We've got about thirty press shops and packaging-line builders asking for finger protection on small openings. They want a safety light curtain: a transmitter bar and a receiver bar facing each other, and the machine stops when a hand goes between them. It has to be type 4 to IEC 61496, catch a 14 mm test rod anywhere over at least 280 mm of height, work across up to 6 m, and react within 40 ms. No cable may run between the two sides. It switches two contactors, up to 0.4 A each, from the cabinet's 24 V DC, ±20%. Some customers will want a second pair plugged onto the free ends.

It sits on machine uprights, so keep each bar within 45 mm wide, 60 mm deep and 460 mm long, connectors included, cables not. The pair should weigh 1.5 kg at most. Expect oil mist, hose-down (IP65), −10 to 50 °C, 10 g shocks and somebody hauling on a cable with 100 N. Cables are standard M12 A-coded to IEC 61076-2-101: five-pin for the transmitter, eight-pin for the receiver, five-pin for an added pair. Settings go in through our four-pin M8 lead. Our end brackets stay as they are: two M3 screws 27 mm apart, either side of an 18 mm centre hole.

Plan on 5,000 pairs a year, and a factory cost under €180 a pair. We're a sensor maker: we build boards and do final assembly, and buy in most of the rest. Two limits: the longest moulded part our toolmaker can handle is 180 mm, and we have nobody to aim individual beams by hand. The optics must come out right when the parts go together.

## Design

**What the brief turns into**

Type 4 limits the effective aperture angle to 2.5° each way, so that light can't reach the receiver round a finger by way of a shiny surface. The 14 mm rod means that, wherever it stands, it must cover one whole beam. With no hand aiming, every optical position has to come from the tools. The mechanical cases are a 100 N cable pull, 10 g shock, and 60 °C of temperature swing under a seal. I size the bar for 55 °C, since it may sit on a warm frame.

**1. Beam pitch and height: 10 mm and 3.2 mm**

A rod covers a whole beam if its diameter is at least pitch plus beam height. An unmasked 9 mm lens at 10 mm pitch gives 19 mm, which fails. A mask with openings 2.8 mm high trims each beam to 2.8 × 16.5/14.3 = 3.2 mm at the lens. The sum is then 13.2 mm.

Driver and receiver logic comes in groups of eight, so I use 32 beams. That protects 320 mm.

**2. Beam angle: a punched aperture as the source**

Each beam has a plano-convex lens of 8 mm radius, with f = 8/0.485 = 16.5 mm at 880 nm. Using the LED's bare 1 mm chip as the source gives 1.7° each way. A chip soldered 0.3 mm off adds 1.0°, and the limit is broken.

A 0.9 mm aperture in front of the chip gives atan(0.45/16.5) = 1.6°, and its position no longer depends on soldering. With all play and heat I estimate 2.4°. The receiver uses the same optics with photodiodes behind the apertures, so one set of optical tools serves both bars. Separate optics for each bar would double those tools, which the €180 target speaks against.

**3. Two optical modules, each locating its own optics**

One carrier 320 mm long would need no joint, but exceeds the 180 mm mould limit. Two identical bodies of 160 mm are joined by dovetails (161.8 mm over the tongue). The dovetail has 0.1 mm clearance on 60° flanks, so the modules can part by 0.2 mm and the rod sum becomes 13.4 mm.

- The body is PBT-GF30, which grows with heat about as the aluminium round it does.
- Aperture plate, mask, lens strips and board each locate directly on the body, so their errors don't stack.
- Each module has two acrylic strips of eight lenses. The end lens is 35 mm from the locating pegs and drifts about 0.06 mm over 35 °C, or 0.2°. One strip of sixteen would drift twice that.
- A black ABS separator gives each beam its own chamber, with a sharp-edged vane that stops light mirrored off the walls. Three of its 3 mm webs stand over the aperture plate's pins. Slots there would let stray light cross, which could hide a finger from the receiver, and plain 2.2 mm holes would leave walls of only 0.4 mm. Bosses of 4.4 mm round the holes leave 1.1 mm.

**4. Housing: one aluminium extrusion**

A moulded clamshell would be over the mould limit and have a long seam to seal. Extruded 6063-T6, 38 × 50 × 326 mm, gives the window ledges, two pairs of guide slots and four screw channels in one section. The channels open outward through 1.3 mm slits, so the die has no closed hollows and the screws stay outside the sealed room. The same section in steel would weigh nearly three times as much and break the mass limit.

Side by side, the optical board (26 mm) and control board (32.6 mm) need 58.6 mm against 45 mm allowed. They therefore stand one behind the other.

**5. Holding the optics without screws through the housing**

Each mask is 0.2 mm spring steel with four bent tabs that stand 0.6 mm into the window ledges. As a strip about 30 mm wide and 9.2 mm from the trough wall, a tab gives 3EI/L³ × 0.6 ≈ 9 N, so 36 N a module. A module of about 80 g pulls with 8 N at 10 g. The tabs push the module's legs against the rear ribs of their slots, which set its position. Fingers on the caps leave 0.8 mm of end play.

**6. Sealing a window that outgrows its housing**

The window is 2 mm infrared-passing acrylic. From −10 to 55 °C it grows (70 − 23) × 10⁻⁶ × 326 × 65 = 1.0 mm more than the housing. Injected silicone beads, 3.6 × 1.3 mm, bond its long edges.

At the ends, a 4 mm silicone gasket sits in a 3.2 mm recess: 20% squeeze, moving between 14 and 27% as the window grows. A 2 mm gasket at the same squeeze would fall to about 8% when cold. The cap's rim bottoms on the housing, so the screws can't overtighten it.

**7. Ends and connectors**

The caps are moulded PA6-GF30. Each carries two brass M3 inserts 27 mm apart beside a 17 mm neck that enters the bracket's hole. Connector tails have two flats against turning, an O-ring and a lock nut. A 100 N pull puts about 2.3 MPa under the nut. It then leaves through that cap's two inserts, 50 N each, or, if the other bracket takes it, through the four cap screws, about 25 N each. The added pair's socket is on top. Two supply, one earth and two bus wires fill its five pins. An added receiver with eight pins would need a five-to-eight-pin lead, so it gets the transmitter's five-pin connector, which fits the same hole. The model shows a first pair, so this version isn't drawn. The M8 socket and the lamps face forward on the bottom cap.

**8. No single fault may hold the outputs on**

One processor with a watchdog can fail with an output on. The receiver has two, each on its own supply, both checking every beam, and either one turns both outputs off. Each output is rated 0.5 A. The first beam carries a synchronising code, which replaces a cable between the bars. Two scans take 2 × 32 × 0.2 = 12.8 ms.

**Making**

- Housing, window: extruded and sawn; housing powder coated outside, bare inside.
- Caps, module body, separator, lens strips, light pipes, covers: injection moulded, with draft on the tall faces. Only the bottom cap's front and the threaded covers need side-moving tool parts.
- Aperture plate, mask: stamped, so that one tool fixes all sixteen openings.
- Gasket, label: die cut.
- Boards: assembled in house.
- Bought: connectors, nuts, O-rings, inserts, screws, screening cans, earth springs.

**Assembly**

1. Lay aperture plate, separator, mask and lens strips in each body; stake the corner pegs; screw on the board.
2. Dovetail two modules and screw on the control board.
3. Fit inserts, connectors, light pipes and gaskets to the caps.
4. Join the bottom cap's leads to the stack and test.
5. Slide in the window, inject the beads, cure, trim.
6. Slide the stack in from below and screw on the bottom cap.
7. Plug the top lead, screw on the top cap, leak test, fit covers and label.

**Check against the brief**

- Protected height: met, 320 mm against 280.
- 14 mm rod: 13.4 mm by the sum, about 13.7 mm with tolerances; to be tested, above all at the module joint.
- Type 4: to be tested. The 2.4° estimate leaves only 0.1°. Before any pair is released, the separator's 1.1 mm walls round the pins must also be tested for moulding full and stopping infrared. Each single fault in the receiver's circuits must be worked through and tried too.
- 6 m range, 40 ms, 0.4 A outputs over the supply range: to be tested. The receiver's supply diode carries up to 1.4 A and may reach about 130 °C inside. This stays open: it needs copper on both board sides, and a rating checked against that heat before release.
- Size: met, 38.1 mm wide over the label, 54.3 mm deep over the service plug, 417.5 mm long, against 45, 60 and 460.
- Mass: not shown yet. Two housings of 0.40 kg and about 0.6 kg for all else make 1.4 kg the pair, against 1.5; a pair with finished boards must be weighed.
- IP65, oil mist, temperature, shock, cable pull, working with an added pair: to be tested. Oil can swell silicone and craze acrylic, so both need soaking in the customers' oils.
- M12, M8 and bracket interfaces: met in size, with standard threads and contacts, inserts 27 mm apart and a 17 mm neck in the 18 mm hole. The M8 lead's wiring must be asked of you. An added receiver, with the transmitter's connector, takes a plain five-pin lead.
- Longest moulding: met, 161.8 mm against 180. No beam is aimed by hand, and no cable joins the two sides.
- €180: not costed; parts and tools still have to be quoted at 5,000 pairs a year. Shared optics, moulded lens strips and one extrusion serve it.

Trade-offs I accept:

- The window is bonded, so replacing it means cutting the sealant.
- The added receiver is a second version to build and stock, and its own outputs stay unused.

design.py (build123d, millimetres) builds the pieces and their assembly, and ends with product, the parts list, where each made piece names the folder of its shop programs. Its other words: bodies: what moves as one, the first standing still; joins: how the copies of a body hold; joints: a tree, each at 0 in the pose drawn; flexible: thin and springy; order: each copy with the way it comes from, and how far; show: about six seconds of the product at work; stands: false if it is held, hung or bolted down; mounted: what a wall, door or bench holds; comes_out: pulls right out; yearly: how many are made in a year; spec: the ratings, loads, sizes and flows of such a product; harnesses: wires and cables with their ends, holds and runs, cut to length.

FILE: design.py
"""Safety light curtain pair: transmitter and receiver, 32 beams at 10 mm, 14 mm resolution."""
from math import radians, sin, cos

from build123d import *


# A bar: x across, y from its front to its back, z up from the housing's lower end.
WIDTH, DEPTH, LENGTH, CORNER_R = 38, 50, 326, 3
WALL, RIB_T, RIB_X, SLOT_PLAY = 2.4, 1.5, 14.5, 0.4
INNER_X = WIDTH / 2 - WALL
OPENING, LIP_T, LEDGE_OPENING, LEDGE_Y = 25, 1.3, 20, 7
WINDOW_W, WINDOW_T, WINDOW_Y = 32.6, 2, 2.6
BEAD_W, INSIDE_R = 3.6, 0.5
SCREW_X, SCREW_YS, CHANNEL_MOUTH = 15, (14, 45), 5.5
CHANNEL_D, CHANNEL_SLIT, CHANNEL_BOSS_R = 2.3, 1.3, 3.7
SCREWS = [(side * SCREW_X, y) for y in SCREW_YS for side in (-1, 1)]
LABEL_W, LABEL_L, LABEL_T, LABEL_Z = 23, 68, 0.1, 37

# Caps
TOP_H, TOP_SEAT, BOTTOM_H, BOTTOM_SEAT = 19, 10.5, 37, 16.5
CAP_R, BAY_R, DRAFT, RIB_DRAFT = 2, 3.5, 1, 0.5
CAP_WALL, CAP_FRONT, CAP_RIM, CAP_BOSS_R, SCREW_HOLE = 3, 5, 0.8, 5.3, 3.4  # the front wall backs the window's whole end
GASKET_T, GASKET_ROOM, GASKET_WEB, GASKET_FRONT = 4, 3.2, 4.1, 6.5  # squeezed 14 to 27% as the window grows from -10 to 55 C
STOP_X, STOP_W, BOTTOM_STOP_H, TOP_STOP_H = 12.8, 1.6, 2.9, 2.3  # the modules keep 0.8 of end play
NECK_D, NECK_H, NECK_Y = 17, 5, 30
INSERT_D, INSERT_L, INSERT_PITCH = 4, 5, 27  # two M3 for the end bracket
INSERTS = [(side * INSERT_PITCH / 2, NECK_Y) for side in (-1, 1)]
PANEL_H, PANEL_Y, PORT_Z = 18, 1.2, -25.5
PORT_PAD_W, PORT_PAD_Y = 15, 5.8
LAMP_XS, LAMP_Z, LAMP_D, LAMP_Y = (-7.5, 0, 7.5), -10, 4, 0.6
PIPE_D, PIPE_HOLE, PIPE_SEAT, PIPE_L = 3, 3.1, 4.5, 35.5

# Connectors and their covers
M12_D, M12_CUP, M12_INSERT, M12_THREAD_L, M12_FLANGE_AF, M12_FLANGE_T = 12, 8.2, 8, 10, 14, 1.5  # IEC 61076-2-101
BARREL_D, BARREL_H, COVER_D, COVER_H, COVER_FLUTES = 14, 9.5, 13, 4, 18
M8_D, M8_INSERT, PORT_D, PORT_T, PLUG_D, PLUG_H = 8, 5, 15, 2, 10, 3
M12_SOCKET_DEEP, COVER_SHANK, COVER_RING_CORD, M8_SOCKET_DEEP, PLUG_SHANK = 8.5, 7.8, 1.5, 6.5, 6.2
HEAD_GAP = 0.5  # cover and plug seat on their O-rings, so their heads stand clear
TAIL_D, TAIL_PITCH, TAIL_FLAT, TAIL_HOLE, M12_TAIL, M8_TAIL = 10, 0.75, 0.5, 10.3, 11.5, 8
NUT_AF, NUT_T, RING_CORD, RING_SEAT_D, RING_ROOM = 12, 2.5, 1, 12.6, 0.8

# An optical module: x across, y along the bar, z from the back of its floor toward the window.
PITCH, BEAMS, MODULES = 10, 16, 2
MODULE_L = PITCH * BEAMS
STRIP_L, STRIP_R = MODULE_L - 0.4, 1
BEAM_SPOTS = [(0, (i - (BEAMS - 1) / 2) * PITCH) for i in range(BEAMS)]
LENS_STRIP_YS = (-MODULE_L / 4, MODULE_L / 4)  # two short strips keep the acrylic's growth off the beams' aim
LENS_D, LENS_R, LENS_BASE, LENS_W = 9, 8, 1.6, 19.6  # focal length 16.5 at 880 nm
FLOOR_Y, FLOOR_T, FLOOR_W, LEG_L, SLIDE_W = 25.6, 2, 20, 14, 32.6
TROUGH_W, TROUGH_WALL, FOIL_T, SEPARATOR_H = 10.2, 1.6, 0.2, 14.2
SEPARATOR_L = MODULE_L - 1  # the vestige of the gate on its end stays within the module's length
DIODE_POCKET, CHAMBER = (8.4, 5.4), (7.4, 7)
VANE_OPENING, VANE_Z, VANE_T, VANE_BEVEL = (3.8, 3.2), 7, 1, 30
MASK_Z = FLOOR_T + FOIL_T + SEPARATOR_H
APERTURE_D, APERTURE_W = 0.9, 9.8  # beam half angle 1.6 degrees, 2.4 with all play and heat
MASK_OPENING, MASK_OPENING_R = (6, 2.8), 0.5  # beam 3.2 high: a rod of 13.7 covers one even at the modules' joint
TAB_X, TAB_Y, TAB_L, TAB_ANGLE, TAB_R, TAB_ROOT, TAB_TIP = 10.4, 60, 5.5, 27, 1, 36, 24
PEG_X, PEG_PITCH, PEG_D, PEG_HOLE, BOSS_D = 7.4, 30, 2, 2.1, 4.4
BOARD_PEG_Y, STAKE_D, STAKE_H, SLOT_TRAVEL = 60, 3.4, 0.8, 0.6
LENS_PEGS = [(side * PEG_X, y) for y in (-PEG_PITCH, 0, PEG_PITCH) for side in (-1, 1)]
PEGS = [(x, middle + y) for middle in LENS_STRIP_YS for x, y in LENS_PEGS]
BOARD_PEGS = [(-PEG_X, -BOARD_PEG_Y), (PEG_X, 0), (-PEG_X, BOARD_PEG_Y)]
BOARD_SCREWS = [(-x, y) for x, y in BOARD_PEGS]
PINS, SEPARATOR_PINS = [(0, -50), (0, 0), (0, 50)], [(0, -20), (0, 20)]
PIN_D, PIN_L, PIN_HOLE, PIN_PASSAGE = 1.5, 1.8, 1.55, 2.2
POSTS, PILOT_D, PILOT_L = [(11.5, -70), (-11.5, 70)], 1.8, 7.2
DOVETAIL_X, DOVETAIL_W, DOVETAIL_L, DOVETAIL_ANGLE, DOVETAIL_PLAY = 9.2, 4.4, 1.8, 60, 0.1  # the modules part by 0.2 at most
MODULE_ZS = [BOTTOM_STOP_H + (i + 0.5) * MODULE_L for i in range(MODULES)]

# Boards; a control board's y is the bar's z.
BOARD_T, OPTIC_BOARD_W, CONTROL_Y = 1.6, 26, 38
CONTROL_FROM, CONTROL_TO, TONGUE_W, TONGUE_END, BOARD_HOLE = 1, 158, 19, -14, 2.5
CONTROL_HOLES = [(x, y + MODULE_ZS[0]) for x, y in POSTS]
EARTH_AT, EARTH_FREE_H = (-7, 36), 9
CAN_Y, CAN_W, CAN_H = 14.5, 20.7, 3
LINK_IN_Y, LINK_OUT_Y, MAIN_PLUG_Y, SERVICE_PLUG_AT = -40, 75, 18, (-9.5, 8)  # mouths of the board connectors
LINK_L, FOOT_LEAD_L, HEAD_LEAD_L = 39, 55, 68  # free lengths of the wires
LINK_NETS = ["BUS_A", "BUS_B", "+24V_OUT", "FE", "BEAM", "ECHO", "DATA", "CLK", "LATCH", "+5V", "GND"]
MAIN_NETS = (["+24V", "TEST", "GND", "CODE", "FE"], ["OSSD1", "+24V", "OSSD2", "EDM", "RESTART", "CODE", "GND", "FE"])
SERVICE_NETS = ["+5V_PORT", "PORT_RX", "GND", "PORT_TX"]
CASCADE_NETS = ["+24V_OUT", "BUS_A", "GND", "BUS_B", "FE"]
# A following bar takes the bus on two inputs of its main connector, by a plain 5-pin lead.
# A following receiver has the transmitter's connector, with pins 1 to 5 on +24V, RESTART, GND, CODE and FE.
BUS_INLETS = (("TEST", "CODE"), ("RESTART", "CODE"))

BAR_GAP, TRANSMITTER_TURN = 75, 12
BAR_Z = BOTTOM_H + NECK_H + M12_FLANGE_T + M12_THREAD_L
BARS = [Pos(x, 0, BAR_Z) * Rot(0, 0, turn) * Pos(0, -DEPTH / 2) for x, turn in ((-BAR_GAP / 2, TRANSMITTER_TURN), (BAR_GAP / 2, 0))]
TRANSMITTER, RECEIVER = BARS

UP = (Align.CENTER, Align.CENTER, Align.MIN)
DOWN = (Align.CENTER, Align.CENTER, Align.MAX)


def box_corners(x0, y0, x1, y1):
    return (x0, y0), (x1, y0), (x1, y1), (x0, y1)


def housing_section():
    """U section with window slots, guide slots and four screw channels that open to the sides."""
    half, slit_x = WIDTH / 2, SCREW_X + CHANNEL_D / 2 + 0.5
    slots = ((FLOOR_Y - FLOOR_T - SLOT_PLAY, FLOOR_Y), (CONTROL_Y - SLOT_PLAY, CONTROL_Y + BOARD_T + SLOT_PLAY))
    with BuildSketch() as section:
        Polygon(*box_corners(0, 0, half, DEPTH), align=None)
        fillet(section.vertices().sort_by_distance((half, 0))[0], CORNER_R)
        fillet(section.vertices().sort_by_distance((half, DEPTH))[0], 1.5)
        Polygon((0, 0), (OPENING / 2, 0), (OPENING / 2, LIP_T), (INNER_X, LIP_T), (INNER_X, DEPTH - WALL), (0, DEPTH - WALL), align=None, mode=Mode.SUBTRACT)
        fillet(section.vertices().sort_by_distance((OPENING / 2, 0))[0], 0.7)
        Polygon(*box_corners(LEDGE_OPENING / 2, WINDOW_Y + WINDOW_T, INNER_X, LEDGE_Y), align=None)
        Polygon(*box_corners(RIB_X, CONTROL_Y, INNER_X, DEPTH - WALL), align=None)
        for front, back in slots:
            Polygon(*box_corners(RIB_X, front - RIB_T, INNER_X, back + RIB_T), align=None)
            Polygon(*box_corners(RIB_X, front, INNER_X, back), align=None, mode=Mode.SUBTRACT)
        with Locations(*[(SCREW_X, y) for y in SCREW_YS]):
            Circle(CHANNEL_BOSS_R)
        slot_faces = (WINDOW_Y + WINDOW_T, *slots[0], *slots[1])
        inside = section.vertices().filter_by(lambda v: 0 < v.X < INNER_X + 0.1 and LIP_T - 0.1 < v.Y < DEPTH)
        roots = inside.filter_by(lambda v: v.X > INNER_X - 0.1 and any(abs(v.Y - y) < 0.01 for y in slot_faces))
        fillet(inside - roots, INSIDE_R)
        fillet([section.vertices().sort_by_distance(v)[0] for v in roots], 0.2)
        with Locations(*[(SCREW_X, y) for y in SCREW_YS]):
            Circle(CHANNEL_D / 2, mode=Mode.SUBTRACT)
        with Locations(*[(0, y) for y in SCREW_YS]):
            flank = [(SCREW_X, CHANNEL_SLIT / 2), (slit_x, CHANNEL_SLIT / 2), (half, CHANNEL_MOUTH / 2)]
            Polygon(*[(x, -y) for x, y in flank], *flank[::-1], align=None, mode=Mode.SUBTRACT)
        mirror(about=Plane.YZ)
    return section.sketch


def make_housing():
    with BuildPart() as housing:
        extrude(housing_section(), LENGTH, dir=(0, 0, 1))
    return housing.part


def make_window():
    with BuildPart() as window:
        Box(WINDOW_W, WINDOW_T, LENGTH, align=UP)
    return window.part


def make_window_seal():
    """Neutral-cure silicone, injected under the lip once the window lies on its ledges, and trimmed flush at both ends."""
    with BuildPart() as seal:
        with BuildSketch() as bead:
            Rectangle(BEAD_W, WINDOW_Y - LIP_T, align=(Align.MAX, Align.MIN))
            fillet(bead.vertices().sort_by_distance((0, 0))[0], INSIDE_R)
        extrude(amount=LENGTH)
    return seal.part


def make_label():
    with BuildPart() as label:
        with BuildSketch():
            RectangleRounded(LABEL_L, LABEL_W, 1.5)
        extrude(amount=LABEL_T)
    return label.part


def screw_bays(radius):
    """Room round the cap screws: the front pair opens sideways, the rear pair to the corners."""
    reach = 6
    with BuildSketch() as bays:
        with Locations((SCREW_X + reach / 2, SCREW_YS[0])):
            SlotCenterToCenter(reach, 2 * radius)
        with Locations((SCREW_X + reach / 2, SCREW_YS[1] + reach / 2)):
            RectangleRounded(reach + 2 * radius, reach + 2 * radius, radius)
        mirror(about=Plane.YZ)
    return bays.sketch


def inner_room(wall, front, boss_r):
    """Outline of the sealed room, which passes inside the four screws."""
    with BuildSketch() as room:
        Polygon(*box_corners(wall - WIDTH / 2, front, WIDTH / 2 - wall, DEPTH - wall), align=None)
        with Locations(*SCREWS):
            Circle(boss_r, mode=Mode.SUBTRACT)
        offset(amount=-1.6)  # in and out again rounds the corners
        offset(amount=1.6)
    return room.sketch


def tail_section(d):
    """A connector's tail, or its hole: two flats keep it from turning."""
    with BuildSketch() as section:
        Circle(d / 2)
        Rectangle(d - 2 * TAIL_FLAT, 2 * d, mode=Mode.INTERSECT)
    return section.sketch


def cap_shell(height, seat, stop_h):
    """What both caps share. The rim bears on the housing at z = 0; the screw heads bear at z = -seat."""
    floor = CAP_WALL - height
    rib_y, rib_x, wall_x = FLOOR_Y - FLOOR_T / 2, STOP_X - STOP_W / 2, WIDTH / 2 - CAP_WALL / 2
    with BuildPart() as cap:
        with BuildSketch(), Locations((0, DEPTH / 2)):
            RectangleRounded(WIDTH, DEPTH, CAP_R)
        extrude(amount=-height, taper=DRAFT)
        fillet(cap.edges().group_by(Axis.Z)[0], 0.8)
        with BuildSketch(Plane.XY.offset(-height)), Locations((0, NECK_Y)):
            Circle(NECK_D / 2)
        extrude(amount=-NECK_H, taper=DRAFT)
        fillet(cap.edges().group_by(Axis.Z)[0], 1.2)
        with BuildSketch(), Locations((0, DEPTH / 2)):  # gasket recess
            RectangleRounded(WIDTH - 2 * CAP_RIM, DEPTH - 2 * CAP_RIM, CORNER_R - CAP_RIM)
        extrude(amount=-GASKET_ROOM, taper=DRAFT, mode=Mode.SUBTRACT)
        with BuildSketch(Plane.XY.offset(-GASKET_ROOM)):
            add(inner_room(CAP_WALL, CAP_FRONT, CAP_BOSS_R))
        extrude(amount=floor + GASKET_ROOM, taper=DRAFT, mode=Mode.SUBTRACT)
        fillet(cap.edges().filter_by_position(Axis.Z, floor - 0.01, floor + 0.01), 0.8)
        with BuildSketch(Plane.XY.offset(floor)):  # insert bosses
            with Locations((INSERT_PITCH / 2, (rib_y + NECK_Y + INSERT_D) / 2)):
                RectangleRounded(2 * INSERT_D, NECK_Y + INSERT_D - rib_y, 1.5)
            mirror(about=Plane.YZ)
        extrude(amount=INSERT_L + 0.5, taper=DRAFT)
        with BuildSketch(Plane.XY.offset(floor)):  # ribs under the module stops
            Polygon(*box_corners(rib_x - 0.5, rib_y - 1.25, wall_x, rib_y + 1.25), align=None)
            mirror(about=Plane.YZ)
        extrude(amount=-floor - GASKET_ROOM, taper=RIB_DRAFT)
        with BuildSketch(Plane.XY.offset(-GASKET_ROOM)), Locations((-STOP_X, rib_y), (STOP_X, rib_y)):
            Rectangle(STOP_W, 1.8)
        extrude(amount=GASKET_ROOM + stop_h, taper=DRAFT)
        with BuildSketch(Plane.XY.offset(-height)):
            add(screw_bays(BAY_R))
        extrude(amount=height - seat, taper=DRAFT, mode=Mode.SUBTRACT)
        with Locations(*[(x, y, -seat) for x, y in SCREWS]):
            Cone(SCREW_HOLE / 2, SCREW_HOLE / 2 + 0.15, seat, align=UP, mode=Mode.SUBTRACT)
        with Locations(*[(x, y, -height) for x, y in INSERTS]):
            Cylinder(INSERT_D / 2, INSERT_L + 1.5, align=UP, mode=Mode.SUBTRACT)
        with BuildSketch(Plane.XY.offset(floor)), Locations((0, NECK_Y)):
            add(tail_section(TAIL_HOLE))
        extrude(amount=-NECK_H - CAP_WALL, taper=RIB_DRAFT, mode=Mode.SUBTRACT)
        with Locations((0, NECK_Y, -height - NECK_H)):
            Cylinder(RING_SEAT_D / 2, RING_ROOM, align=UP, mode=Mode.SUBTRACT)
    return cap.part


def make_top_cap():
    return cap_shell(TOP_H, TOP_SEAT, TOP_STOP_H)


def make_bottom_cap():
    with BuildPart() as cap:
        add(cap_shell(BOTTOM_H, BOTTOM_SEAT, BOTTOM_STOP_H))
        with BuildSketch(Plane.XY.offset(CAP_WALL - BOTTOM_H)):  # seat for the service socket's nut
            Polygon(*box_corners(-PORT_PAD_W / 2, CAP_FRONT, PORT_PAD_W / 2, PORT_PAD_Y), align=None)
        extrude(amount=PORT_PAD_W + 1, taper=RIB_DRAFT)
        with BuildSketch(Plane.XZ.offset(-PANEL_Y)), Locations((0, PORT_Z)):
            Rectangle(WIDTH, PANEL_H)
        extrude(amount=PANEL_Y, mode=Mode.SUBTRACT)
        with BuildSketch(Plane.XZ.offset(-PANEL_Y)), Locations((0, PORT_Z)):
            add(tail_section(TAIL_HOLE))
        extrude(amount=-PORT_PAD_Y, taper=RIB_DRAFT, mode=Mode.SUBTRACT)
        with Locations(Plane.XZ.offset(-PANEL_Y)), Locations((0, PORT_Z)):
            Hole(RING_SEAT_D / 2, RING_ROOM)
        with Locations(Plane.XZ), Locations(*[(x, LAMP_Z) for x in LAMP_XS]):
            CounterBoreHole(PIPE_HOLE / 2, LAMP_D / 2 + 0.1, LAMP_Y, PORT_PAD_Y)
    return cap.part


def make_gasket():
    inset = CAP_RIM + 0.1
    with BuildPart() as gasket:
        with BuildSketch():
            with Locations((0, DEPTH / 2)):
                RectangleRounded(WIDTH - 2 * inset, DEPTH - 2 * inset, CORNER_R - inset)
            add(inner_room(inset + GASKET_WEB, GASKET_FRONT, SCREW_HOLE / 2 + GASKET_WEB), mode=Mode.SUBTRACT)
            add(screw_bays(SCREW_HOLE / 2), mode=Mode.SUBTRACT)
        extrude(amount=GASKET_T)
    return gasket.part


def make_blanking_plug():
    with BuildPart() as blank:
        Cylinder(LAMP_D / 2, 2, align=UP)
        fillet(blank.edges().sort_by(Axis.Z)[-1], 1.5)
        Cylinder(PIPE_D / 2, PIPE_SEAT, align=DOWN)
    return blank.part


def make_light_pipe():
    with BuildPart() as pipe:
        add(make_blanking_plug())
        with Locations((0, 0, -PIPE_SEAT)):
            Cone(PIPE_D / 2 - 0.4, PIPE_D / 2, PIPE_L - PIPE_SEAT, align=DOWN)
    return pipe.part


def make_cascade_cover():
    """Screws into the M12 x 1 socket until its end squeezes the socket's O-ring 20%."""
    with BuildPart() as cover:
        Cylinder(COVER_D / 2, COVER_H, align=UP)
        fillet(cover.edges().sort_by(Axis.Z)[-1], 1)
        with PolarLocations(COVER_D / 2 + 0.3, COVER_FLUTES):
            Cone(0.5, 0.6, COVER_H, align=UP, mode=Mode.SUBTRACT)
        Cylinder(M12_D / 2, COVER_SHANK, align=DOWN)
        chamfer(cover.edges().sort_by(Axis.Z)[0], 0.5)
        with Locations((0, 0, -COVER_SHANK)):
            Cone(M12_INSERT / 2 + 0.3, M12_INSERT / 2 + 0.15, COVER_SHANK + COVER_H / 2, align=UP, mode=Mode.SUBTRACT)
    return cover.part


def make_service_plug():
    """Screws into the M8 x 1 socket until its end squeezes the socket's O-ring 20%."""
    with BuildPart() as plug:
        Cylinder(PLUG_D / 2, PLUG_H, align=UP)
        fillet(plug.edges().sort_by(Axis.Z)[-1], 2)
        with BuildSketch(Plane.XY.offset(PLUG_H)):
            SlotOverall(5.5, 1)
        extrude(amount=-1.2, mode=Mode.SUBTRACT)
        Cylinder(M8_D / 2, PLUG_SHANK, align=DOWN)
        chamfer(plug.edges().sort_by(Axis.Z)[0], 0.4)
        with Locations((0, 0, -PLUG_SHANK)):
            Cone(M8_INSERT / 2 + 0.2, M8_INSERT / 2 + 0.1, PLUG_SHANK + 0.4, align=UP, mode=Mode.SUBTRACT)
    return plug.part


def locating_holes(spots, d):
    """Round at a strip's middle; slots toward its ends take up tolerance and heat."""
    with BuildSketch() as holes:
        with Locations(*spots):
            Circle(d / 2)
        with Locations(*[(x, y) for x, y in spots if abs(y) > PITCH]):
            SlotCenterToCenter(SLOT_TRAVEL, d, rotation=90)
    return holes.sketch


def pointed_pin():
    with BuildPart() as pin:
        Cylinder(PIN_D / 2, PIN_L, align=UP)
        chamfer(pin.edges().sort_by(Axis.Z)[-1], 0.4)
    return pin.part


def make_module_body(staked=True):
    """Trough on four legs, with pegs for aperture plate, lens strips and board, and dovetails to the next module."""
    post_h, stake_z = CONTROL_Y - FLOOR_Y, MASK_Z + FOIL_T + LENS_BASE
    head_d = STAKE_D if staked else PEG_D
    with BuildSketch() as socket:
        Trapezoid(DOVETAIL_W, DOVETAIL_L, DOVETAIL_ANGLE, rotation=180)
        offset(amount=DOVETAIL_PLAY, kind=Kind.INTERSECTION)
    with BuildPart() as body:
        with BuildSketch():
            Rectangle(FLOOR_W, MODULE_L)
            with GridLocations(0, MODULE_L - LEG_L, 1, 2):
                RectangleRounded(SLIDE_W, LEG_L, 1)
            with Locations((0, MODULE_L / 2 + DOVETAIL_L / 2)), GridLocations(2 * DOVETAIL_X, 0, 2, 1):
                Trapezoid(DOVETAIL_W, DOVETAIL_L, DOVETAIL_ANGLE, rotation=180)
            with Locations((0, DOVETAIL_L / 2 - MODULE_L / 2)), GridLocations(2 * DOVETAIL_X, 0, 2, 1):
                add(socket.sketch, mode=Mode.SUBTRACT)
            with Locations(*BEAM_SPOTS):
                RectangleRounded(*DIODE_POCKET, 0.5, mode=Mode.SUBTRACT)
            with Locations(*SEPARATOR_PINS):
                Circle(PIN_D / 2 + 0.1, mode=Mode.SUBTRACT)
        extrude(amount=FLOOR_T)
        with Locations(*[(x, y, FLOOR_T) for x, y in PINS]):
            add(pointed_pin())
        with BuildSketch(Plane.XY.offset(FLOOR_T)), GridLocations(TROUGH_W + TROUGH_WALL, 0, 2, 1):
            Rectangle(TROUGH_WALL, MODULE_L)
        extrude(amount=MASK_Z - FLOOR_T, taper=RIB_DRAFT)
        with Locations(*[(x, y, FLOOR_T) for x, y in PEGS + BOARD_SCREWS]):
            Cone(BOSS_D / 2, BOSS_D / 2 - 0.6, MASK_Z - FLOOR_T, align=UP)
        with Locations(*[(x, y, MASK_Z) for x, y in PEGS]):
            Cylinder(PEG_D / 2, stake_z - MASK_Z, align=UP)
        with Locations(*[(x, y, stake_z) for x, y in PEGS if y not in LENS_STRIP_YS]):  # heat-staked over each lens strip's corners
            Cylinder(head_d / 2, STAKE_H * (STAKE_D / head_d) ** 2, align=UP)
        with BuildSketch():  # the board's middle peg is round, the outer two are relieved lengthwise
            with Locations(BOARD_PEGS[1]):
                Circle(PEG_D / 2)
            with Locations(*BOARD_PEGS[::2]):
                SlotOverall(PEG_D, 1.2)
        extrude(amount=-BOARD_T - 0.4)
        with Locations(*POSTS):  # posts for the control board
            Cone(BOSS_D / 2, BOSS_D / 2 + 0.15, post_h, align=DOWN)
        with Locations(*BOARD_SCREWS, *[(x, y, -post_h) for x, y in POSTS]):
            Cylinder(PILOT_D / 2, PILOT_L, align=UP, mode=Mode.SUBTRACT)
    return body.part


def make_aperture_plate():
    with BuildPart() as plate:
        with BuildSketch():
            RectangleRounded(APERTURE_W, STRIP_L, STRIP_R)
            with Locations(*BEAM_SPOTS):
                Circle(APERTURE_D / 2, mode=Mode.SUBTRACT)
            add(locating_holes(PINS, PIN_HOLE), mode=Mode.SUBTRACT)
            with Locations(*SEPARATOR_PINS):
                Circle(PIN_PASSAGE / 2, mode=Mode.SUBTRACT)
        extrude(amount=FOIL_T)
    return plate.part


def make_separator():
    """A ladder of dark chambers, one a beam; a sharp-edged vane halfway down stops what the walls mirror. Its front face is z = 0."""
    back = Plane.XY.offset(-SEPARATOR_H)
    with BuildPart() as separator:
        with BuildSketch():
            RectangleRounded(TROUGH_W, SEPARATOR_L, STRIP_R)
        extrude(amount=-SEPARATOR_H, taper=RIB_DRAFT)
        for face, depth in ((Plane.XY, VANE_Z + VANE_T - SEPARATOR_H), (back, VANE_Z)):
            with BuildSketch(face), Locations(*BEAM_SPOTS):
                RectangleRounded(*CHAMBER, 0.8)
            extrude(amount=depth, taper=RIB_DRAFT, mode=Mode.SUBTRACT)
        with BuildSketch(back.offset(VANE_Z)), Locations(*BEAM_SPOTS):
            RectangleRounded(*VANE_OPENING, 0.5)
        extrude(amount=VANE_T, taper=-VANE_BEVEL, mode=Mode.SUBTRACT)
        with Locations(back), Locations(*PINS):  # bosses keep the webs closed round the aperture plate's pins
            Cone(BOSS_D / 2, BOSS_D / 2 + 0.1, VANE_Z, align=UP)
        with BuildSketch(back), Locations(*PINS):
            Circle(PIN_PASSAGE / 2)
        extrude(amount=PIN_L + 0.2, taper=DRAFT, mode=Mode.SUBTRACT)
        with Locations(back), Locations(*SEPARATOR_PINS):
            add(pointed_pin(), rotation=(180, 0, 0))
    return separator.part


def make_lens_mask():
    """Trims the beams; its four tabs stand 0.6 into the window ledges and press the module onto the reference ribs with about 40 N."""
    angle = radians(TAB_ANGLE)
    bend_end = (TAB_X + (TAB_R + FOIL_T) * sin(angle), 0, (TAB_R + FOIL_T) * (1 - cos(angle)))
    with BuildPart() as tab:
        with BuildSketch():
            Polygon(*box_corners(LENS_W / 2, -TAB_ROOT / 2, TAB_X, TAB_ROOT / 2), align=None)
        extrude(amount=FOIL_T)
        revolve(tab.faces().sort_by(Axis.X)[-1], Axis((TAB_X, 0, TAB_R + FOIL_T), (0, -1, 0)), TAB_ANGLE)
        with BuildSketch(Pos(bend_end) * Rot(0, -TAB_ANGLE, 0)):  # the tapered flanks lead it into the housing
            Polygon((0, -TAB_ROOT / 2), (TAB_L, -TAB_TIP / 2), (TAB_L, TAB_TIP / 2), (0, TAB_ROOT / 2), align=None)
        extrude(amount=FOIL_T)
    with BuildPart() as mask:
        with BuildSketch():
            Rectangle(LENS_W, STRIP_L)
            with Locations(*BEAM_SPOTS):
                RectangleRounded(*MASK_OPENING, MASK_OPENING_R, mode=Mode.SUBTRACT)
            add(locating_holes(PEGS, PEG_HOLE), mode=Mode.SUBTRACT)
        extrude(amount=FOIL_T)
        with Locations((0, -TAB_Y), (0, TAB_Y)), PolarLocations(0, 2):
            add(tab.part)
    return mask.part


def make_lens_strip():
    sag = LENS_R - (LENS_R**2 - (LENS_D / 2) ** 2) ** 0.5
    with BuildPart() as lens:
        with BuildSketch(Plane.XZ):
            with Locations((0, sag - LENS_R)):
                Circle(LENS_R)
            Rectangle(LENS_R, LENS_R, align=Align.MIN, mode=Mode.INTERSECT)
        revolve(axis=Axis.Z)
    with BuildPart() as strip:
        with BuildSketch():
            RectangleRounded(LENS_W, STRIP_L - MODULE_L / 2, STRIP_R)
            add(locating_holes(LENS_PEGS, PEG_HOLE), mode=Mode.SUBTRACT)
        extrude(amount=LENS_BASE)
        with Locations((0, 0, LENS_BASE)), GridLocations(0, PITCH, 1, BEAMS // 2):
            add(lens.part)
    return strip.part


def make_emitter_board():
    with BuildPart() as board:
        with BuildSketch():
            Rectangle(OPTIC_BOARD_W, STRIP_L)
            with Locations(*BOARD_PEGS):
                Circle(PEG_HOLE / 2, mode=Mode.SUBTRACT)
            with Locations(*BOARD_SCREWS):
                Circle(BOARD_HOLE / 2, mode=Mode.SUBTRACT)
            with Locations(*POSTS):
                RectangleRounded(BOSS_D + 1, BOSS_D + 1, 1, mode=Mode.SUBTRACT)
        extrude(amount=BOARD_T)
    return board.part


def make_transmitter_board():
    """Its tongue reaches into the bottom cap and carries the LEDs behind the light pipes."""
    with BuildPart() as board:
        with BuildSketch() as outline:
            Polygon(*box_corners(-SLIDE_W / 2, CONTROL_FROM, SLIDE_W / 2, CONTROL_TO), align=None)
            Polygon(*box_corners(-TONGUE_W / 2, TONGUE_END, TONGUE_W / 2, CONTROL_FROM), align=None)
            fillet(outline.vertices(), 1)
            with Locations(*CONTROL_HOLES):
                Circle(BOARD_HOLE / 2, mode=Mode.SUBTRACT)
        extrude(amount=BOARD_T)
    return board.part


make_detector_board, make_receiver_board = make_emitter_board, make_transmitter_board  # same outlines, other circuits


def m12_contacts(count):
    """IEC 61076-2-101, A coding, key toward +y: (x, y, diameter) of each contact."""
    radius, d, angles = (2.5, 1, range(45, 360, 90)) if count == 5 else (2.75, 0.8, (33, *range(90, 271, 45), -33))
    return [(0, 0, d)] + [(radius * sin(radians(a)), radius * cos(radians(a)), d) for a in angles]


def make_main_connector(count):
    """M12 male, A-coded."""
    mouth = M12_FLANGE_T + M12_THREAD_L
    with BuildPart() as connector:
        Cylinder(M12_D / 2, mouth, align=UP)
        chamfer(connector.edges().sort_by(Axis.Z)[-1], 0.6)
        with BuildSketch():
            RegularPolygon(M12_FLANGE_AF / 2, 6, major_radius=False)
        extrude(amount=M12_FLANGE_T)
        extrude(tail_section(TAIL_D), -M12_TAIL)
        with Locations((0, 0, M12_FLANGE_T)):
            Cylinder(M12_CUP / 2, M12_THREAD_L, align=UP, mode=Mode.SUBTRACT)
            with Locations((0, M12_CUP / 2 - 0.2)):
                Cylinder(0.7, M12_THREAD_L - 1, align=UP)
            for x, y, d in m12_contacts(count):
                with Locations((x, y)):
                    Cylinder(d / 2, 7, align=UP)
    return connector.part


def make_cascade_socket():
    """M12 female, A-coded, five contacts."""
    with BuildPart() as socket:
        Cylinder(BARREL_D / 2, BARREL_H, align=UP)
        chamfer(socket.edges().sort_by(Axis.Z)[-1], 0.5)
        extrude(tail_section(TAIL_D), -M12_TAIL)
        with BuildSketch(Plane.XY.offset(BARREL_H)):
            Circle(M12_D / 2)
            Circle(M12_INSERT / 2, mode=Mode.SUBTRACT)
            for x, y, d in [*m12_contacts(5), (0, M12_CUP / 2 - 0.2, 1.7)]:
                with Locations((x, y)):
                    Circle(d / 2)
        extrude(amount=-M12_SOCKET_DEEP, mode=Mode.SUBTRACT)
    return socket.part


def make_service_socket():
    """M8 female to IEC 61076-2-104, four contacts."""
    with BuildPart() as socket:
        Cylinder(PORT_D / 2, PORT_T, align=UP)
        fillet(socket.edges().sort_by(Axis.Z)[-1], 0.6)
        extrude(tail_section(TAIL_D), -M8_TAIL)
        with BuildSketch(Plane.XY.offset(PORT_T)):
            Circle(M8_D / 2)
            Circle(M8_INSERT / 2, mode=Mode.SUBTRACT)
            with Locations((-1.7, -0.5), (1.7, -0.5), (-1.1, 1.45), (1.1, 1.45)):
                Circle(0.5)
        extrude(amount=-M8_SOCKET_DEEP, mode=Mode.SUBTRACT)
    return socket.part


def make_lock_nut():
    with BuildPart() as nut:
        with BuildSketch():
            RegularPolygon(NUT_AF / 2, 6, major_radius=False)
            Circle(TAIL_D / 2, mode=Mode.SUBTRACT)
        extrude(amount=NUT_T)
    return nut.part


def make_o_ring(bore, cord):
    with BuildPart() as ring:
        Torus((bore + cord) / 2, cord / 2)
    return ring.part


def make_insert():
    with BuildPart() as insert:
        Cylinder(INSERT_D / 2, INSERT_L, align=DOWN)
        Hole(1.5)
    return insert.part


def make_screw(d, length):
    with BuildPart() as screw:
        Cylinder(0.95 * d, 0.83 * d, align=UP)
        fillet(screw.edges().sort_by(Axis.Z)[-1], 0.35 * d)
        with BuildSketch(screw.faces().sort_by(Axis.Z)[-1]):
            Rectangle(d, 0.25 * d)
            Rectangle(0.25 * d, d)
        extrude(amount=-0.5 * d, mode=Mode.SUBTRACT)
        Cylinder(d / 2, length - 0.8 * d, align=DOWN)
        with Locations((0, 0, -length)):
            Cone(0.1 * d, d / 2, 0.8 * d, align=UP)
    return screw.part


def make_earth_spring():
    """Surface-mount contact finger; the housing's bare back wall presses it down by 1, with about 2 N."""
    with BuildPart() as spring:
        with BuildSketch(Plane.YZ), Locations((0, EARTH_FREE_H / 2)):
            RectangleRounded(6, EARTH_FREE_H, 2.5)
            RectangleRounded(5.7, EARTH_FREE_H - 0.3, 2.35, mode=Mode.SUBTRACT)
            Rectangle(3, EARTH_FREE_H - 2, align=(Align.MAX, Align.CENTER), mode=Mode.SUBTRACT)
        extrude(amount=2, both=True)
    return spring.part


def make_screening_can():
    with BuildPart() as can:
        Box(CAN_W, CAN_W, CAN_H, align=DOWN)
        offset(amount=-FOIL_T, openings=can.faces().sort_by(Axis.Z)[-1])
    return can.part


# Places in a bar
FLIP, FORWARD = Rot(0, 180, 0), Rot(90, 0, 0)
BOTTOM, TOP = Pos(0, 0, 0), Pos(0, 0, LENGTH) * FLIP
MAIN_SEAT = Pos(0, NECK_Y, -BOTTOM_H - NECK_H) * FLIP
CASCADE_SEAT = Pos(0, NECK_Y, LENGTH + TOP_H + NECK_H)
SERVICE_SEAT = Pos(0, PANEL_Y, PORT_Z) * FORWARD
SEATS = [(MAIN_SEAT, NECK_H + CAP_WALL), (SERVICE_SEAT, PORT_PAD_Y - PANEL_Y), (CASCADE_SEAT, NECK_H + CAP_WALL)]
MODULE_PLACES = [Pos(0, FLOOR_Y, z) * FORWARD for z in MODULE_ZS]
CONTROL = Pos(0, CONTROL_Y + BOARD_T) * FORWARD
BOARD_SCREW_PLACES = [module * Pos(x, y, -BOARD_T) * FLIP for module in MODULE_PLACES for x, y in BOARD_SCREWS]
BOARD_SCREW_PLACES += [CONTROL * Pos(hole) * FLIP for hole in CONTROL_HOLES]


def fitted(piece, places, bars=BARS):
    return [bar * place * piece for bar in bars for place in places]


def in_modules(z, ys=(0,)):
    return [place * Pos(0, y, z) for place in MODULE_PLACES for y in ys]


def at_lamps(xs):
    return [Pos(x, LAMP_Y, LAMP_Z) * FORWARD for x in xs]

if __name__ == "__main__":
    assembly = Compound(children=[
        *fitted(make_housing(), [BOTTOM]),  # Housing
        *fitted(make_window(), [Pos(0, WINDOW_Y + WINDOW_T / 2)]),  # Window
        *fitted(make_window_seal(), [end * Pos(INNER_X, LIP_T) for end in (BOTTOM, TOP)]),  # Window seal
        *fitted(make_label(), [Pos(-WIDTH / 2, sum(SCREW_YS) / 2, LABEL_Z) * Rot(0, -90, 0)]),  # Label
        *fitted(make_bottom_cap(), [BOTTOM]),  # Bottom cap
        *fitted(make_top_cap(), [TOP]),  # Top cap
        *fitted(make_gasket(), [end * Pos(0, 0, -GASKET_ROOM) for end in (BOTTOM, TOP)]),  # Gasket
        *fitted(make_screw(2.9, 25), [Pos(x, y, -BOTTOM_SEAT) * FLIP for x, y in SCREWS]),  # Bottom screw
        *fitted(make_screw(2.9, 19), [Pos(x, y, LENGTH + TOP_SEAT) for x, y in SCREWS]),  # Top screw
        *fitted(make_insert(), [end * Pos(x, y, -h) * FLIP for end, h in ((BOTTOM, BOTTOM_H), (TOP, TOP_H)) for x, y in INSERTS]),  # Insert
        *fitted(make_main_connector(5), [MAIN_SEAT], [TRANSMITTER]),  # Transmitter connector
        *fitted(make_main_connector(8), [MAIN_SEAT], [RECEIVER]),  # Receiver connector
        *fitted(make_cascade_socket(), [CASCADE_SEAT]),  # Cascade socket
        *fitted(make_cascade_cover(), [CASCADE_SEAT * Pos(0, 0, BARREL_H + HEAD_GAP)]),  # Cascade cover
        *fitted(make_service_socket(), [SERVICE_SEAT]),  # Service socket
        *fitted(make_service_plug(), [SERVICE_SEAT * Pos(0, 0, PORT_T + HEAD_GAP)]),  # Service plug
        *fitted(make_o_ring(M12_INSERT, COVER_RING_CORD), [CASCADE_SEAT * Pos(0, 0, BARREL_H - (M12_SOCKET_DEEP + COVER_SHANK - HEAD_GAP) / 2)]),  # Cover ring
        *fitted(make_o_ring(M8_INSERT, RING_CORD), [SERVICE_SEAT * Pos(0, 0, PORT_T - (M8_SOCKET_DEEP + PLUG_SHANK - HEAD_GAP) / 2)]),  # Plug ring
        *fitted(make_o_ring(TAIL_D, RING_CORD), [seat * Pos(0, 0, -RING_ROOM / 2) for seat, _ in SEATS]),  # O-ring
        *fitted(make_lock_nut(), [seat * Pos(0, 0, -wall - NUT_T) for seat, wall in SEATS]),  # Lock nut
        *fitted(make_light_pipe(), at_lamps(LAMP_XS[1:2]), [TRANSMITTER]),  # Light pipe
        *fitted(make_light_pipe(), at_lamps(LAMP_XS), [RECEIVER]),  # Light pipe
        *fitted(make_blanking_plug(), at_lamps(LAMP_XS[::2]), [TRANSMITTER]),  # Blanking plug
        *fitted(make_module_body(), in_modules(0)),  # Module body
        *fitted(make_aperture_plate(), in_modules(FLOOR_T)),  # Aperture plate
        *fitted(make_separator(), in_modules(MASK_Z)),  # Separator
        *fitted(make_lens_mask(), in_modules(MASK_Z)),  # Lens mask
        *fitted(make_lens_strip(), in_modules(MASK_Z + FOIL_T, LENS_STRIP_YS)),  # Lens strip
        *fitted(make_emitter_board(), in_modules(-BOARD_T), [TRANSMITTER]),  # Emitter board
        *fitted(make_detector_board(), in_modules(-BOARD_T), [RECEIVER]),  # Detector board
        *fitted(make_screening_can(), in_modules(-BOARD_T, [CAN_Y]), [RECEIVER]),  # Screening can
        *fitted(make_transmitter_board(), [CONTROL], [TRANSMITTER]),  # Transmitter board
        *fitted(make_receiver_board(), [CONTROL], [RECEIVER]),  # Receiver board
        *fitted(make_screw(2.2, 8), BOARD_SCREW_PLACES),  # Board screw
        *fitted(make_earth_spring(), [CONTROL * Pos(EARTH_AT) * FLIP]),  # Earth spring
    ])

# What differs between the transmitter (0) and the receiver (1)
ROLES, OPTIC_BOARDS = ("Transmitter", "Receiver"), ("Emitter board", "Detector board")
LAMPS = (["Blanking plug-1", "Light pipe-1", "Blanking plug-2"], ["Light pipe-2", "Light pipe-3", "Light pipe-4"])


def point(place, *xyz):
    return list((place * Pos(*xyz)).position)


def way(place, *xyz):
    return list((place * Pos(*xyz)).position - place.position)


def copies(name, n, each):
    """The copies of a piece in bar n."""
    return [f"{name}-{n * each + i + 1}" for i in range(each)]


def put(names, side, travel):
    return {"put": [names] if isinstance(names, str) else names, "from": side, "travel": travel}


def joins(n):
    caps = 2 * copies("Bottom cap", n, 1) + 2 * copies("Top cap", n, 1)
    return [
        [f"Label-{n + 1}", f"Housing-{n + 1}", "glue"],  # self-adhesive
        [f"Earth spring-{n + 1}", f"{ROLES[n]} board-1", "solder"],
        *[[f"Screening can-{i}", f"Detector board-{i}", "solder"] for i in (1, 2) if n],
        *[[lamp, caps[0], "glue"] for lamp in LAMPS[n]],  # the bond also seals the hole
        *[[insert, cap, "press"] for insert, cap in zip(copies("Insert", n, 4), caps)],  # knurled and set with heat
        *[[bead, f"{name}-{n + 1}", "glue"] for bead in copies("Window seal", n, 2) for name in ("Housing", "Window")],  # the sealant cures onto both
        *[[copies("Module body", n, MODULES)[i // 2], strip, "stake"] for i, strip in enumerate(copies("Lens strip", n, 2 * MODULES))],
    ]


def order(n):
    k, role, up, down = n + 1, ROLES[n], [0, 0, 1], [0, 0, -1]
    front, back, left = way(BARS[n], 0, -1, 0), way(BARS[n], 0, 1, 0), way(BARS[n], -1, 0, 0)
    rings, nuts, inserts, gaskets = copies("O-ring", n, 3), copies("Lock nut", n, 3), copies("Insert", n, 4), copies("Gasket", n, 2)
    screws = copies("Board screw", n, len(BOARD_SCREW_PLACES))
    modules = [{"group": f"{role} module {i}", "steps": [
        {"put": [f"Module body-{n * MODULES + i}"]},
        *[put(f"{name}-{n * MODULES + i}", front, 30) for name in ("Aperture plate", "Separator", "Lens mask")],
        put(copies("Lens strip", n * MODULES + i - 1, 2), front, 30),
        put(f"@Screened board {i}" if n else f"Emitter board-{i}", back, 25), put(screws[3 * i - 3:3 * i], back, 20)]} for i in (1, 2)]
    return [
        *[{"group": f"Screened board {i}", "steps": [{"put": [f"Detector board-{i}"]}, put(f"Screening can-{i}", back, 10)]} for i in (1, 2) if n],
        *modules,
        {"group": f"{role} control", "steps": [{"put": [f"{role} board-1"]}, put(f"Earth spring-{k}", back, 15)]},
        {"group": f"{role} foot", "steps": [
            {"put": [f"Bottom cap-{k}"]}, put(inserts[:2], down, 15),
            put(rings[1], front, 10), put(f"Service socket-{k}", front, 20), {"put": [nuts[1]], "path": [way(BARS[n], 0, 8, 0), [0, 0, 45]]},
            put(rings[0], down, 10), put(f"{role} connector-1", down, 20), put(nuts[0], up, 45),
            put(LAMPS[n], front, 45), put(gaskets[0], up, 10)]},
        {"group": f"{role} head", "steps": [
            {"put": [f"Top cap-{k}"]}, put(inserts[2:], up, 15),
            put(rings[2], up, 10), put(f"Cascade socket-{k}", up, 20), put(nuts[2], down, 25), put(gaskets[1], down, 10)]},
        {"group": f"{role} stack", "steps": [
            {"put": [f"@{role} module 1"]}, {"put": [f"@{role} module 2"], "path": [way(BARS[n], 0, 3, 0), [0, 0, 20]]},
            put(f"@{role} control", back, 20), put(screws[-2:], back, 20), put(f"@{role} foot", down, 30)]},
        {"put": [f"Housing-{k}"]} if n == 0 else put(f"Housing-{k}", back, 70),
        put(f"Window-{k}", up, LENGTH + 10), {"put": copies("Window seal", n, 2), "in_place": "poured"},
        put(f"@{role} stack", down, LENGTH + 10), put(copies("Bottom screw", n, 4), down, 60),
        put(f"@{role} head", up, 30), put(copies("Top screw", n, 4), up, 45),
        put(f"Cover ring-{k}", up, 15), put(f"Cascade cover-{k}", up, 15),
        put(f"Plug ring-{k}", front, 15), put(f"Service plug-{k}", front, 15), put(f"Label-{k}", left, 10),
    ]


def harnesses(n):
    bar, role = BARS[n], ROLES[n]
    control, lower, upper = f"{role} board-1", *copies(OPTIC_BOARDS[n], 0, MODULES)

    def leads(name, unit, seat, tail, board, ref, nets, gauge, amps, length, points, after):
        """The leads of a panel connector; the crimp housing goes on after they are threaded through cap and nut."""
        colours = ("white brown green yellow grey pink blue red" if len(nets) == 8 else "brown white blue black grey").split()
        ways = LINK_NETS[::-1] if board == upper else nets
        return {"name": f"{role} {name}", "after": after,
                "ends": {"unit": {"on": unit, "by": "lead", "at": point(bar * seat, 0, 0, -tail), "out": way(bar * seat, 0, 0, -1), "row": way(bar, 1, 0, 0), "pitch": 1.1},
                         "plug": {"board": board, "ref": ref, "fitted_in_place": True}},
                "runs": [["unit", length, *[point(bar, *p) for p in points], "plug"]],
                "wires": [[net, f"unit.{i + 1}", f"plug.{ways.index(net) + 1}", f"{gauge} {colours[i]}", amps.get(net, 0.02)] for i, net in enumerate(nets)]}

    def link(name, source, ref, target, renamed, points, after):
        keyed = "a link works either way round and reaches only its own two sockets"
        return {"name": f"{role} {name}", "after": after,
                "ends": {"out": {"board": source, "ref": ref, "keyed": keyed}, "in": {"board": target, "ref": "J1", "keyed": keyed}},
                "runs": [{"via": ["out", LINK_L, *[point(bar, *p) for p in points], "in"], "cover": "bonded"}],
                "wires": [[renamed.get(net, net), f"out.{len(LINK_NETS) - i}", f"in.{i + 1}", "AWG28 grey" if i else "AWG28 red", inner.get(net, 0.02)] for i, net in enumerate(LINK_NETS)]}

    inner = {"+24V_OUT": 0.3, "+5V": 0.1, "GND": 0.4}
    outer = {"+24V": (0.4, 1.4)[n], "GND": 0.4, "OSSD1": 0.5, "OSSD2": 0.5}
    return [
        link("module link", lower, "J2", upper, {"DATA": "DATA_OUT>DATA"}, [(0, 32, 180)], f"@{role} module 2"),
        link("scan link", control, "J3", lower, {"+5V": "+5V_QUIET>+5V"} if n else {}, [(0, 32.6, 22)], f"@{role} control"),
        leads("main", f"{role} connector-1", MAIN_SEAT, M12_TAIL, control, "J1", MAIN_NETS[n], "AWG26", outer, FOOT_LEAD_L, [(0, 36, -21), (0, 43, -12)], f"@{role} foot"),
        leads("service", f"Service socket-{n + 1}", SERVICE_SEAT, M8_TAIL, control, "J2", SERVICE_NETS, "AWG28", {}, FOOT_LEAD_L, [(-5, 22, -24), (-12, 30, -17), (-12, 32, -7)], f"@{role} foot"),
        leads("cascade", f"Cascade socket-{n + 1}", CASCADE_SEAT, M12_TAIL, upper, "J2", CASCADE_NETS, "AWG28", inner, HEAD_LEAD_L,
              [(2, 25, 333), (6, 15, 333), (0, 8, 332), (-6, 15, 331), (-2, 25, 329)], f"@{role} stack"),
    ]


def made(name, material, finish, **more):
    return {name: {"folder": name.lower().replace(" ", "_"), "material": material, "finish": finish, **more}}


def thread(male, d, pitch, z0, z1):
    return {"male": male, "d": d, "pitch": pitch, "from": [0, 0, z0], "to": [0, 0, z1]}


def plated(name, grams, *threads):
    return {"bought": name, "material": "brass", "finish": "nickel", "grams": grams, "threads": list(threads)}


NYLON, BLACK = "PA6-GF30", "#1d2024 plastic"
M12_MALE = thread(True, M12_D, 1, M12_FLANGE_T, M12_FLANGE_T + M12_THREAD_L)
M12_TAIL_THREAD = thread(True, TAIL_D, TAIL_PITCH, 0, -M12_TAIL)
COVER_THREAD, PLUG_THREAD = thread(True, M12_D, 1, 0, -COVER_SHANK), thread(True, M8_D, 1, 0, -PLUG_SHANK)
CLOSURES = [(f"{name}-{n + 1}", f"{ROLES[n]} {name}".lower(), BARS[n] * seat, turns)
            for n in (0, 1) for name, seat, turns in (("Cascade cover", CASCADE_SEAT, COVER_SHANK), ("Service plug", SERVICE_SEAT, PLUG_SHANK))]

product = {
    "name": "Safety light curtain pair",
    "yearly": 5000,
    "pieces": {
        **made("Housing", "aluminium 6063-T6", "#e00a28 paint"),
        **made("Window", "acrylic", "#700020 clear"),
        **made("Window seal", "silicone", "black rubber"),
        **made("Label", "PET", "#d8304c plastic"),
        **made("Bottom cap", NYLON, BLACK),
        **made("Top cap", NYLON, BLACK),
        **made("Gasket", "silicone", "black rubber"),  # takes little set, and so follows the window
        **made("Cascade cover", NYLON, BLACK, threads=[COVER_THREAD]),
        **made("Service plug", NYLON, BLACK, threads=[PLUG_THREAD]),
        **made("Light pipe", "PC", "frosted"),
        **made("Blanking plug", "PC", "black plastic"),
        **made("Module body", "PBT-GF30", "black plastic", set=True),  # glass-filled, to grow with heat about as the housing does
        **made("Aperture plate", "stainless steel 304", "blackened steel"),
        **made("Separator", "ABS", "black plastic"),
        **made("Lens mask", "stainless spring steel 301", "blackened steel", flexible=True),
        **made("Lens strip", "acrylic", "#800828 clear"),  # infrared-passing grade, as the window
        **made("Emitter board", "FR4", "black"),
        **made("Detector board", "FR4", "black"),
        **made("Transmitter board", "FR4", "black"),
        **made("Receiver board", "FR4", "black"),
        "Transmitter connector": plated("M12 male panel connector, 5 pins, A-coded, 4 A, potted, with leads", 11, M12_TAIL_THREAD, M12_MALE),
        "Receiver connector": plated("M12 male panel connector, 8 pins, A-coded, 2 A, potted, with leads", 11, M12_TAIL_THREAD, M12_MALE),
        "Cascade socket": plated("M12 female panel socket, 5 pins, A-coded, 4 A, potted, with leads", 11, thread(False, M12_D, 1, BARREL_H, 2), M12_TAIL_THREAD),
        "Service socket": plated("M8 female panel socket, 4 pins, 3 A, potted, with leads", 6, thread(False, M8_D, 1, PORT_T, -4), thread(True, TAIL_D, TAIL_PITCH, 0, -M8_TAIL)),
        "Lock nut": plated("connector lock nut M10x0.75, 12 across flats", 1, thread(False, TAIL_D, TAIL_PITCH, 0, NUT_T)),  # fitted with thread locker
        "O-ring": {"bought": "ORING 10x1"},
        "Cover ring": {"bought": "ORING 8x1.5"},
        "Plug ring": {"bought": "ORING 5x1"},
        "Insert": {"bought": "INSERT M3x5"},
        "Bottom screw": {"bought": "TAPPING 2.9x25"},
        "Top screw": {"bought": "TAPPING 2.9x19"},
        "Board screw": {"bought": "TAPPING 2.2x8"},
        "Screening can": {"bought": "surface-mount screening can 20 x 20 x 3", "material": "steel DC01", "finish": "tin", "grams": 1},
        "Earth spring": {"bought": "surface-mount earthing spring finger 6 x 4 x 9", "material": "beryllium copper", "finish": "tin", "grams": 0.1, "flexible": True},
    },
    "bodies": {"bars": [], **{body: [copy] for copy, body, _, _ in CLOSURES}},
    "joins": joins(0) + joins(1),
    "joints": [{"name": body, "type": "screw", "on": "bars", "moves": body, "at": point(seat, 0, 0, 0), "axis": way(seat, 0, 0, 1),
                "pitch": 1, "range": [0, 360 * turns], "comes_out": True} for _, body, seat, turns in CLOSURES],
    "order": order(0) + order(1),
    "harnesses": harnesses(0) + harnesses(1),
    "show": [{"light": True, "seconds": 2.5},
             {"move": {body: 360 * turns for _, body, _, turns in CLOSURES}, "seconds": 2},
             {"move": {body: 0 for _, body, _, _ in CLOSURES}, "seconds": 2}],
    "stands": False,
    "mounted": ["Bottom cap-1", "Top cap-1", "Bottom cap-2", "Top cap-2"],  # by the installer's end brackets on the inserts
    "spec": {
        "volts": 24, "watts": 3, "ip": 65, "ambient": 55, "size": [None, None, 417], "grams": 1300,
        "loads": [{"on": f"{role} connector-1", "newtons": 100, "way": [0, 0, -1]} for role in ROLES],  # a pull on the cable
        "mates": [["Transmitter connector-1", "M12 male"],
                  ["Receiver connector-1", "M12 male"],  # with the eight-pin insert, pins of 0.8 on a circle of 5.5
                  ["Cascade socket-1", "M12 female"], ["Cascade socket-2", "M12 female"]],
    },
}
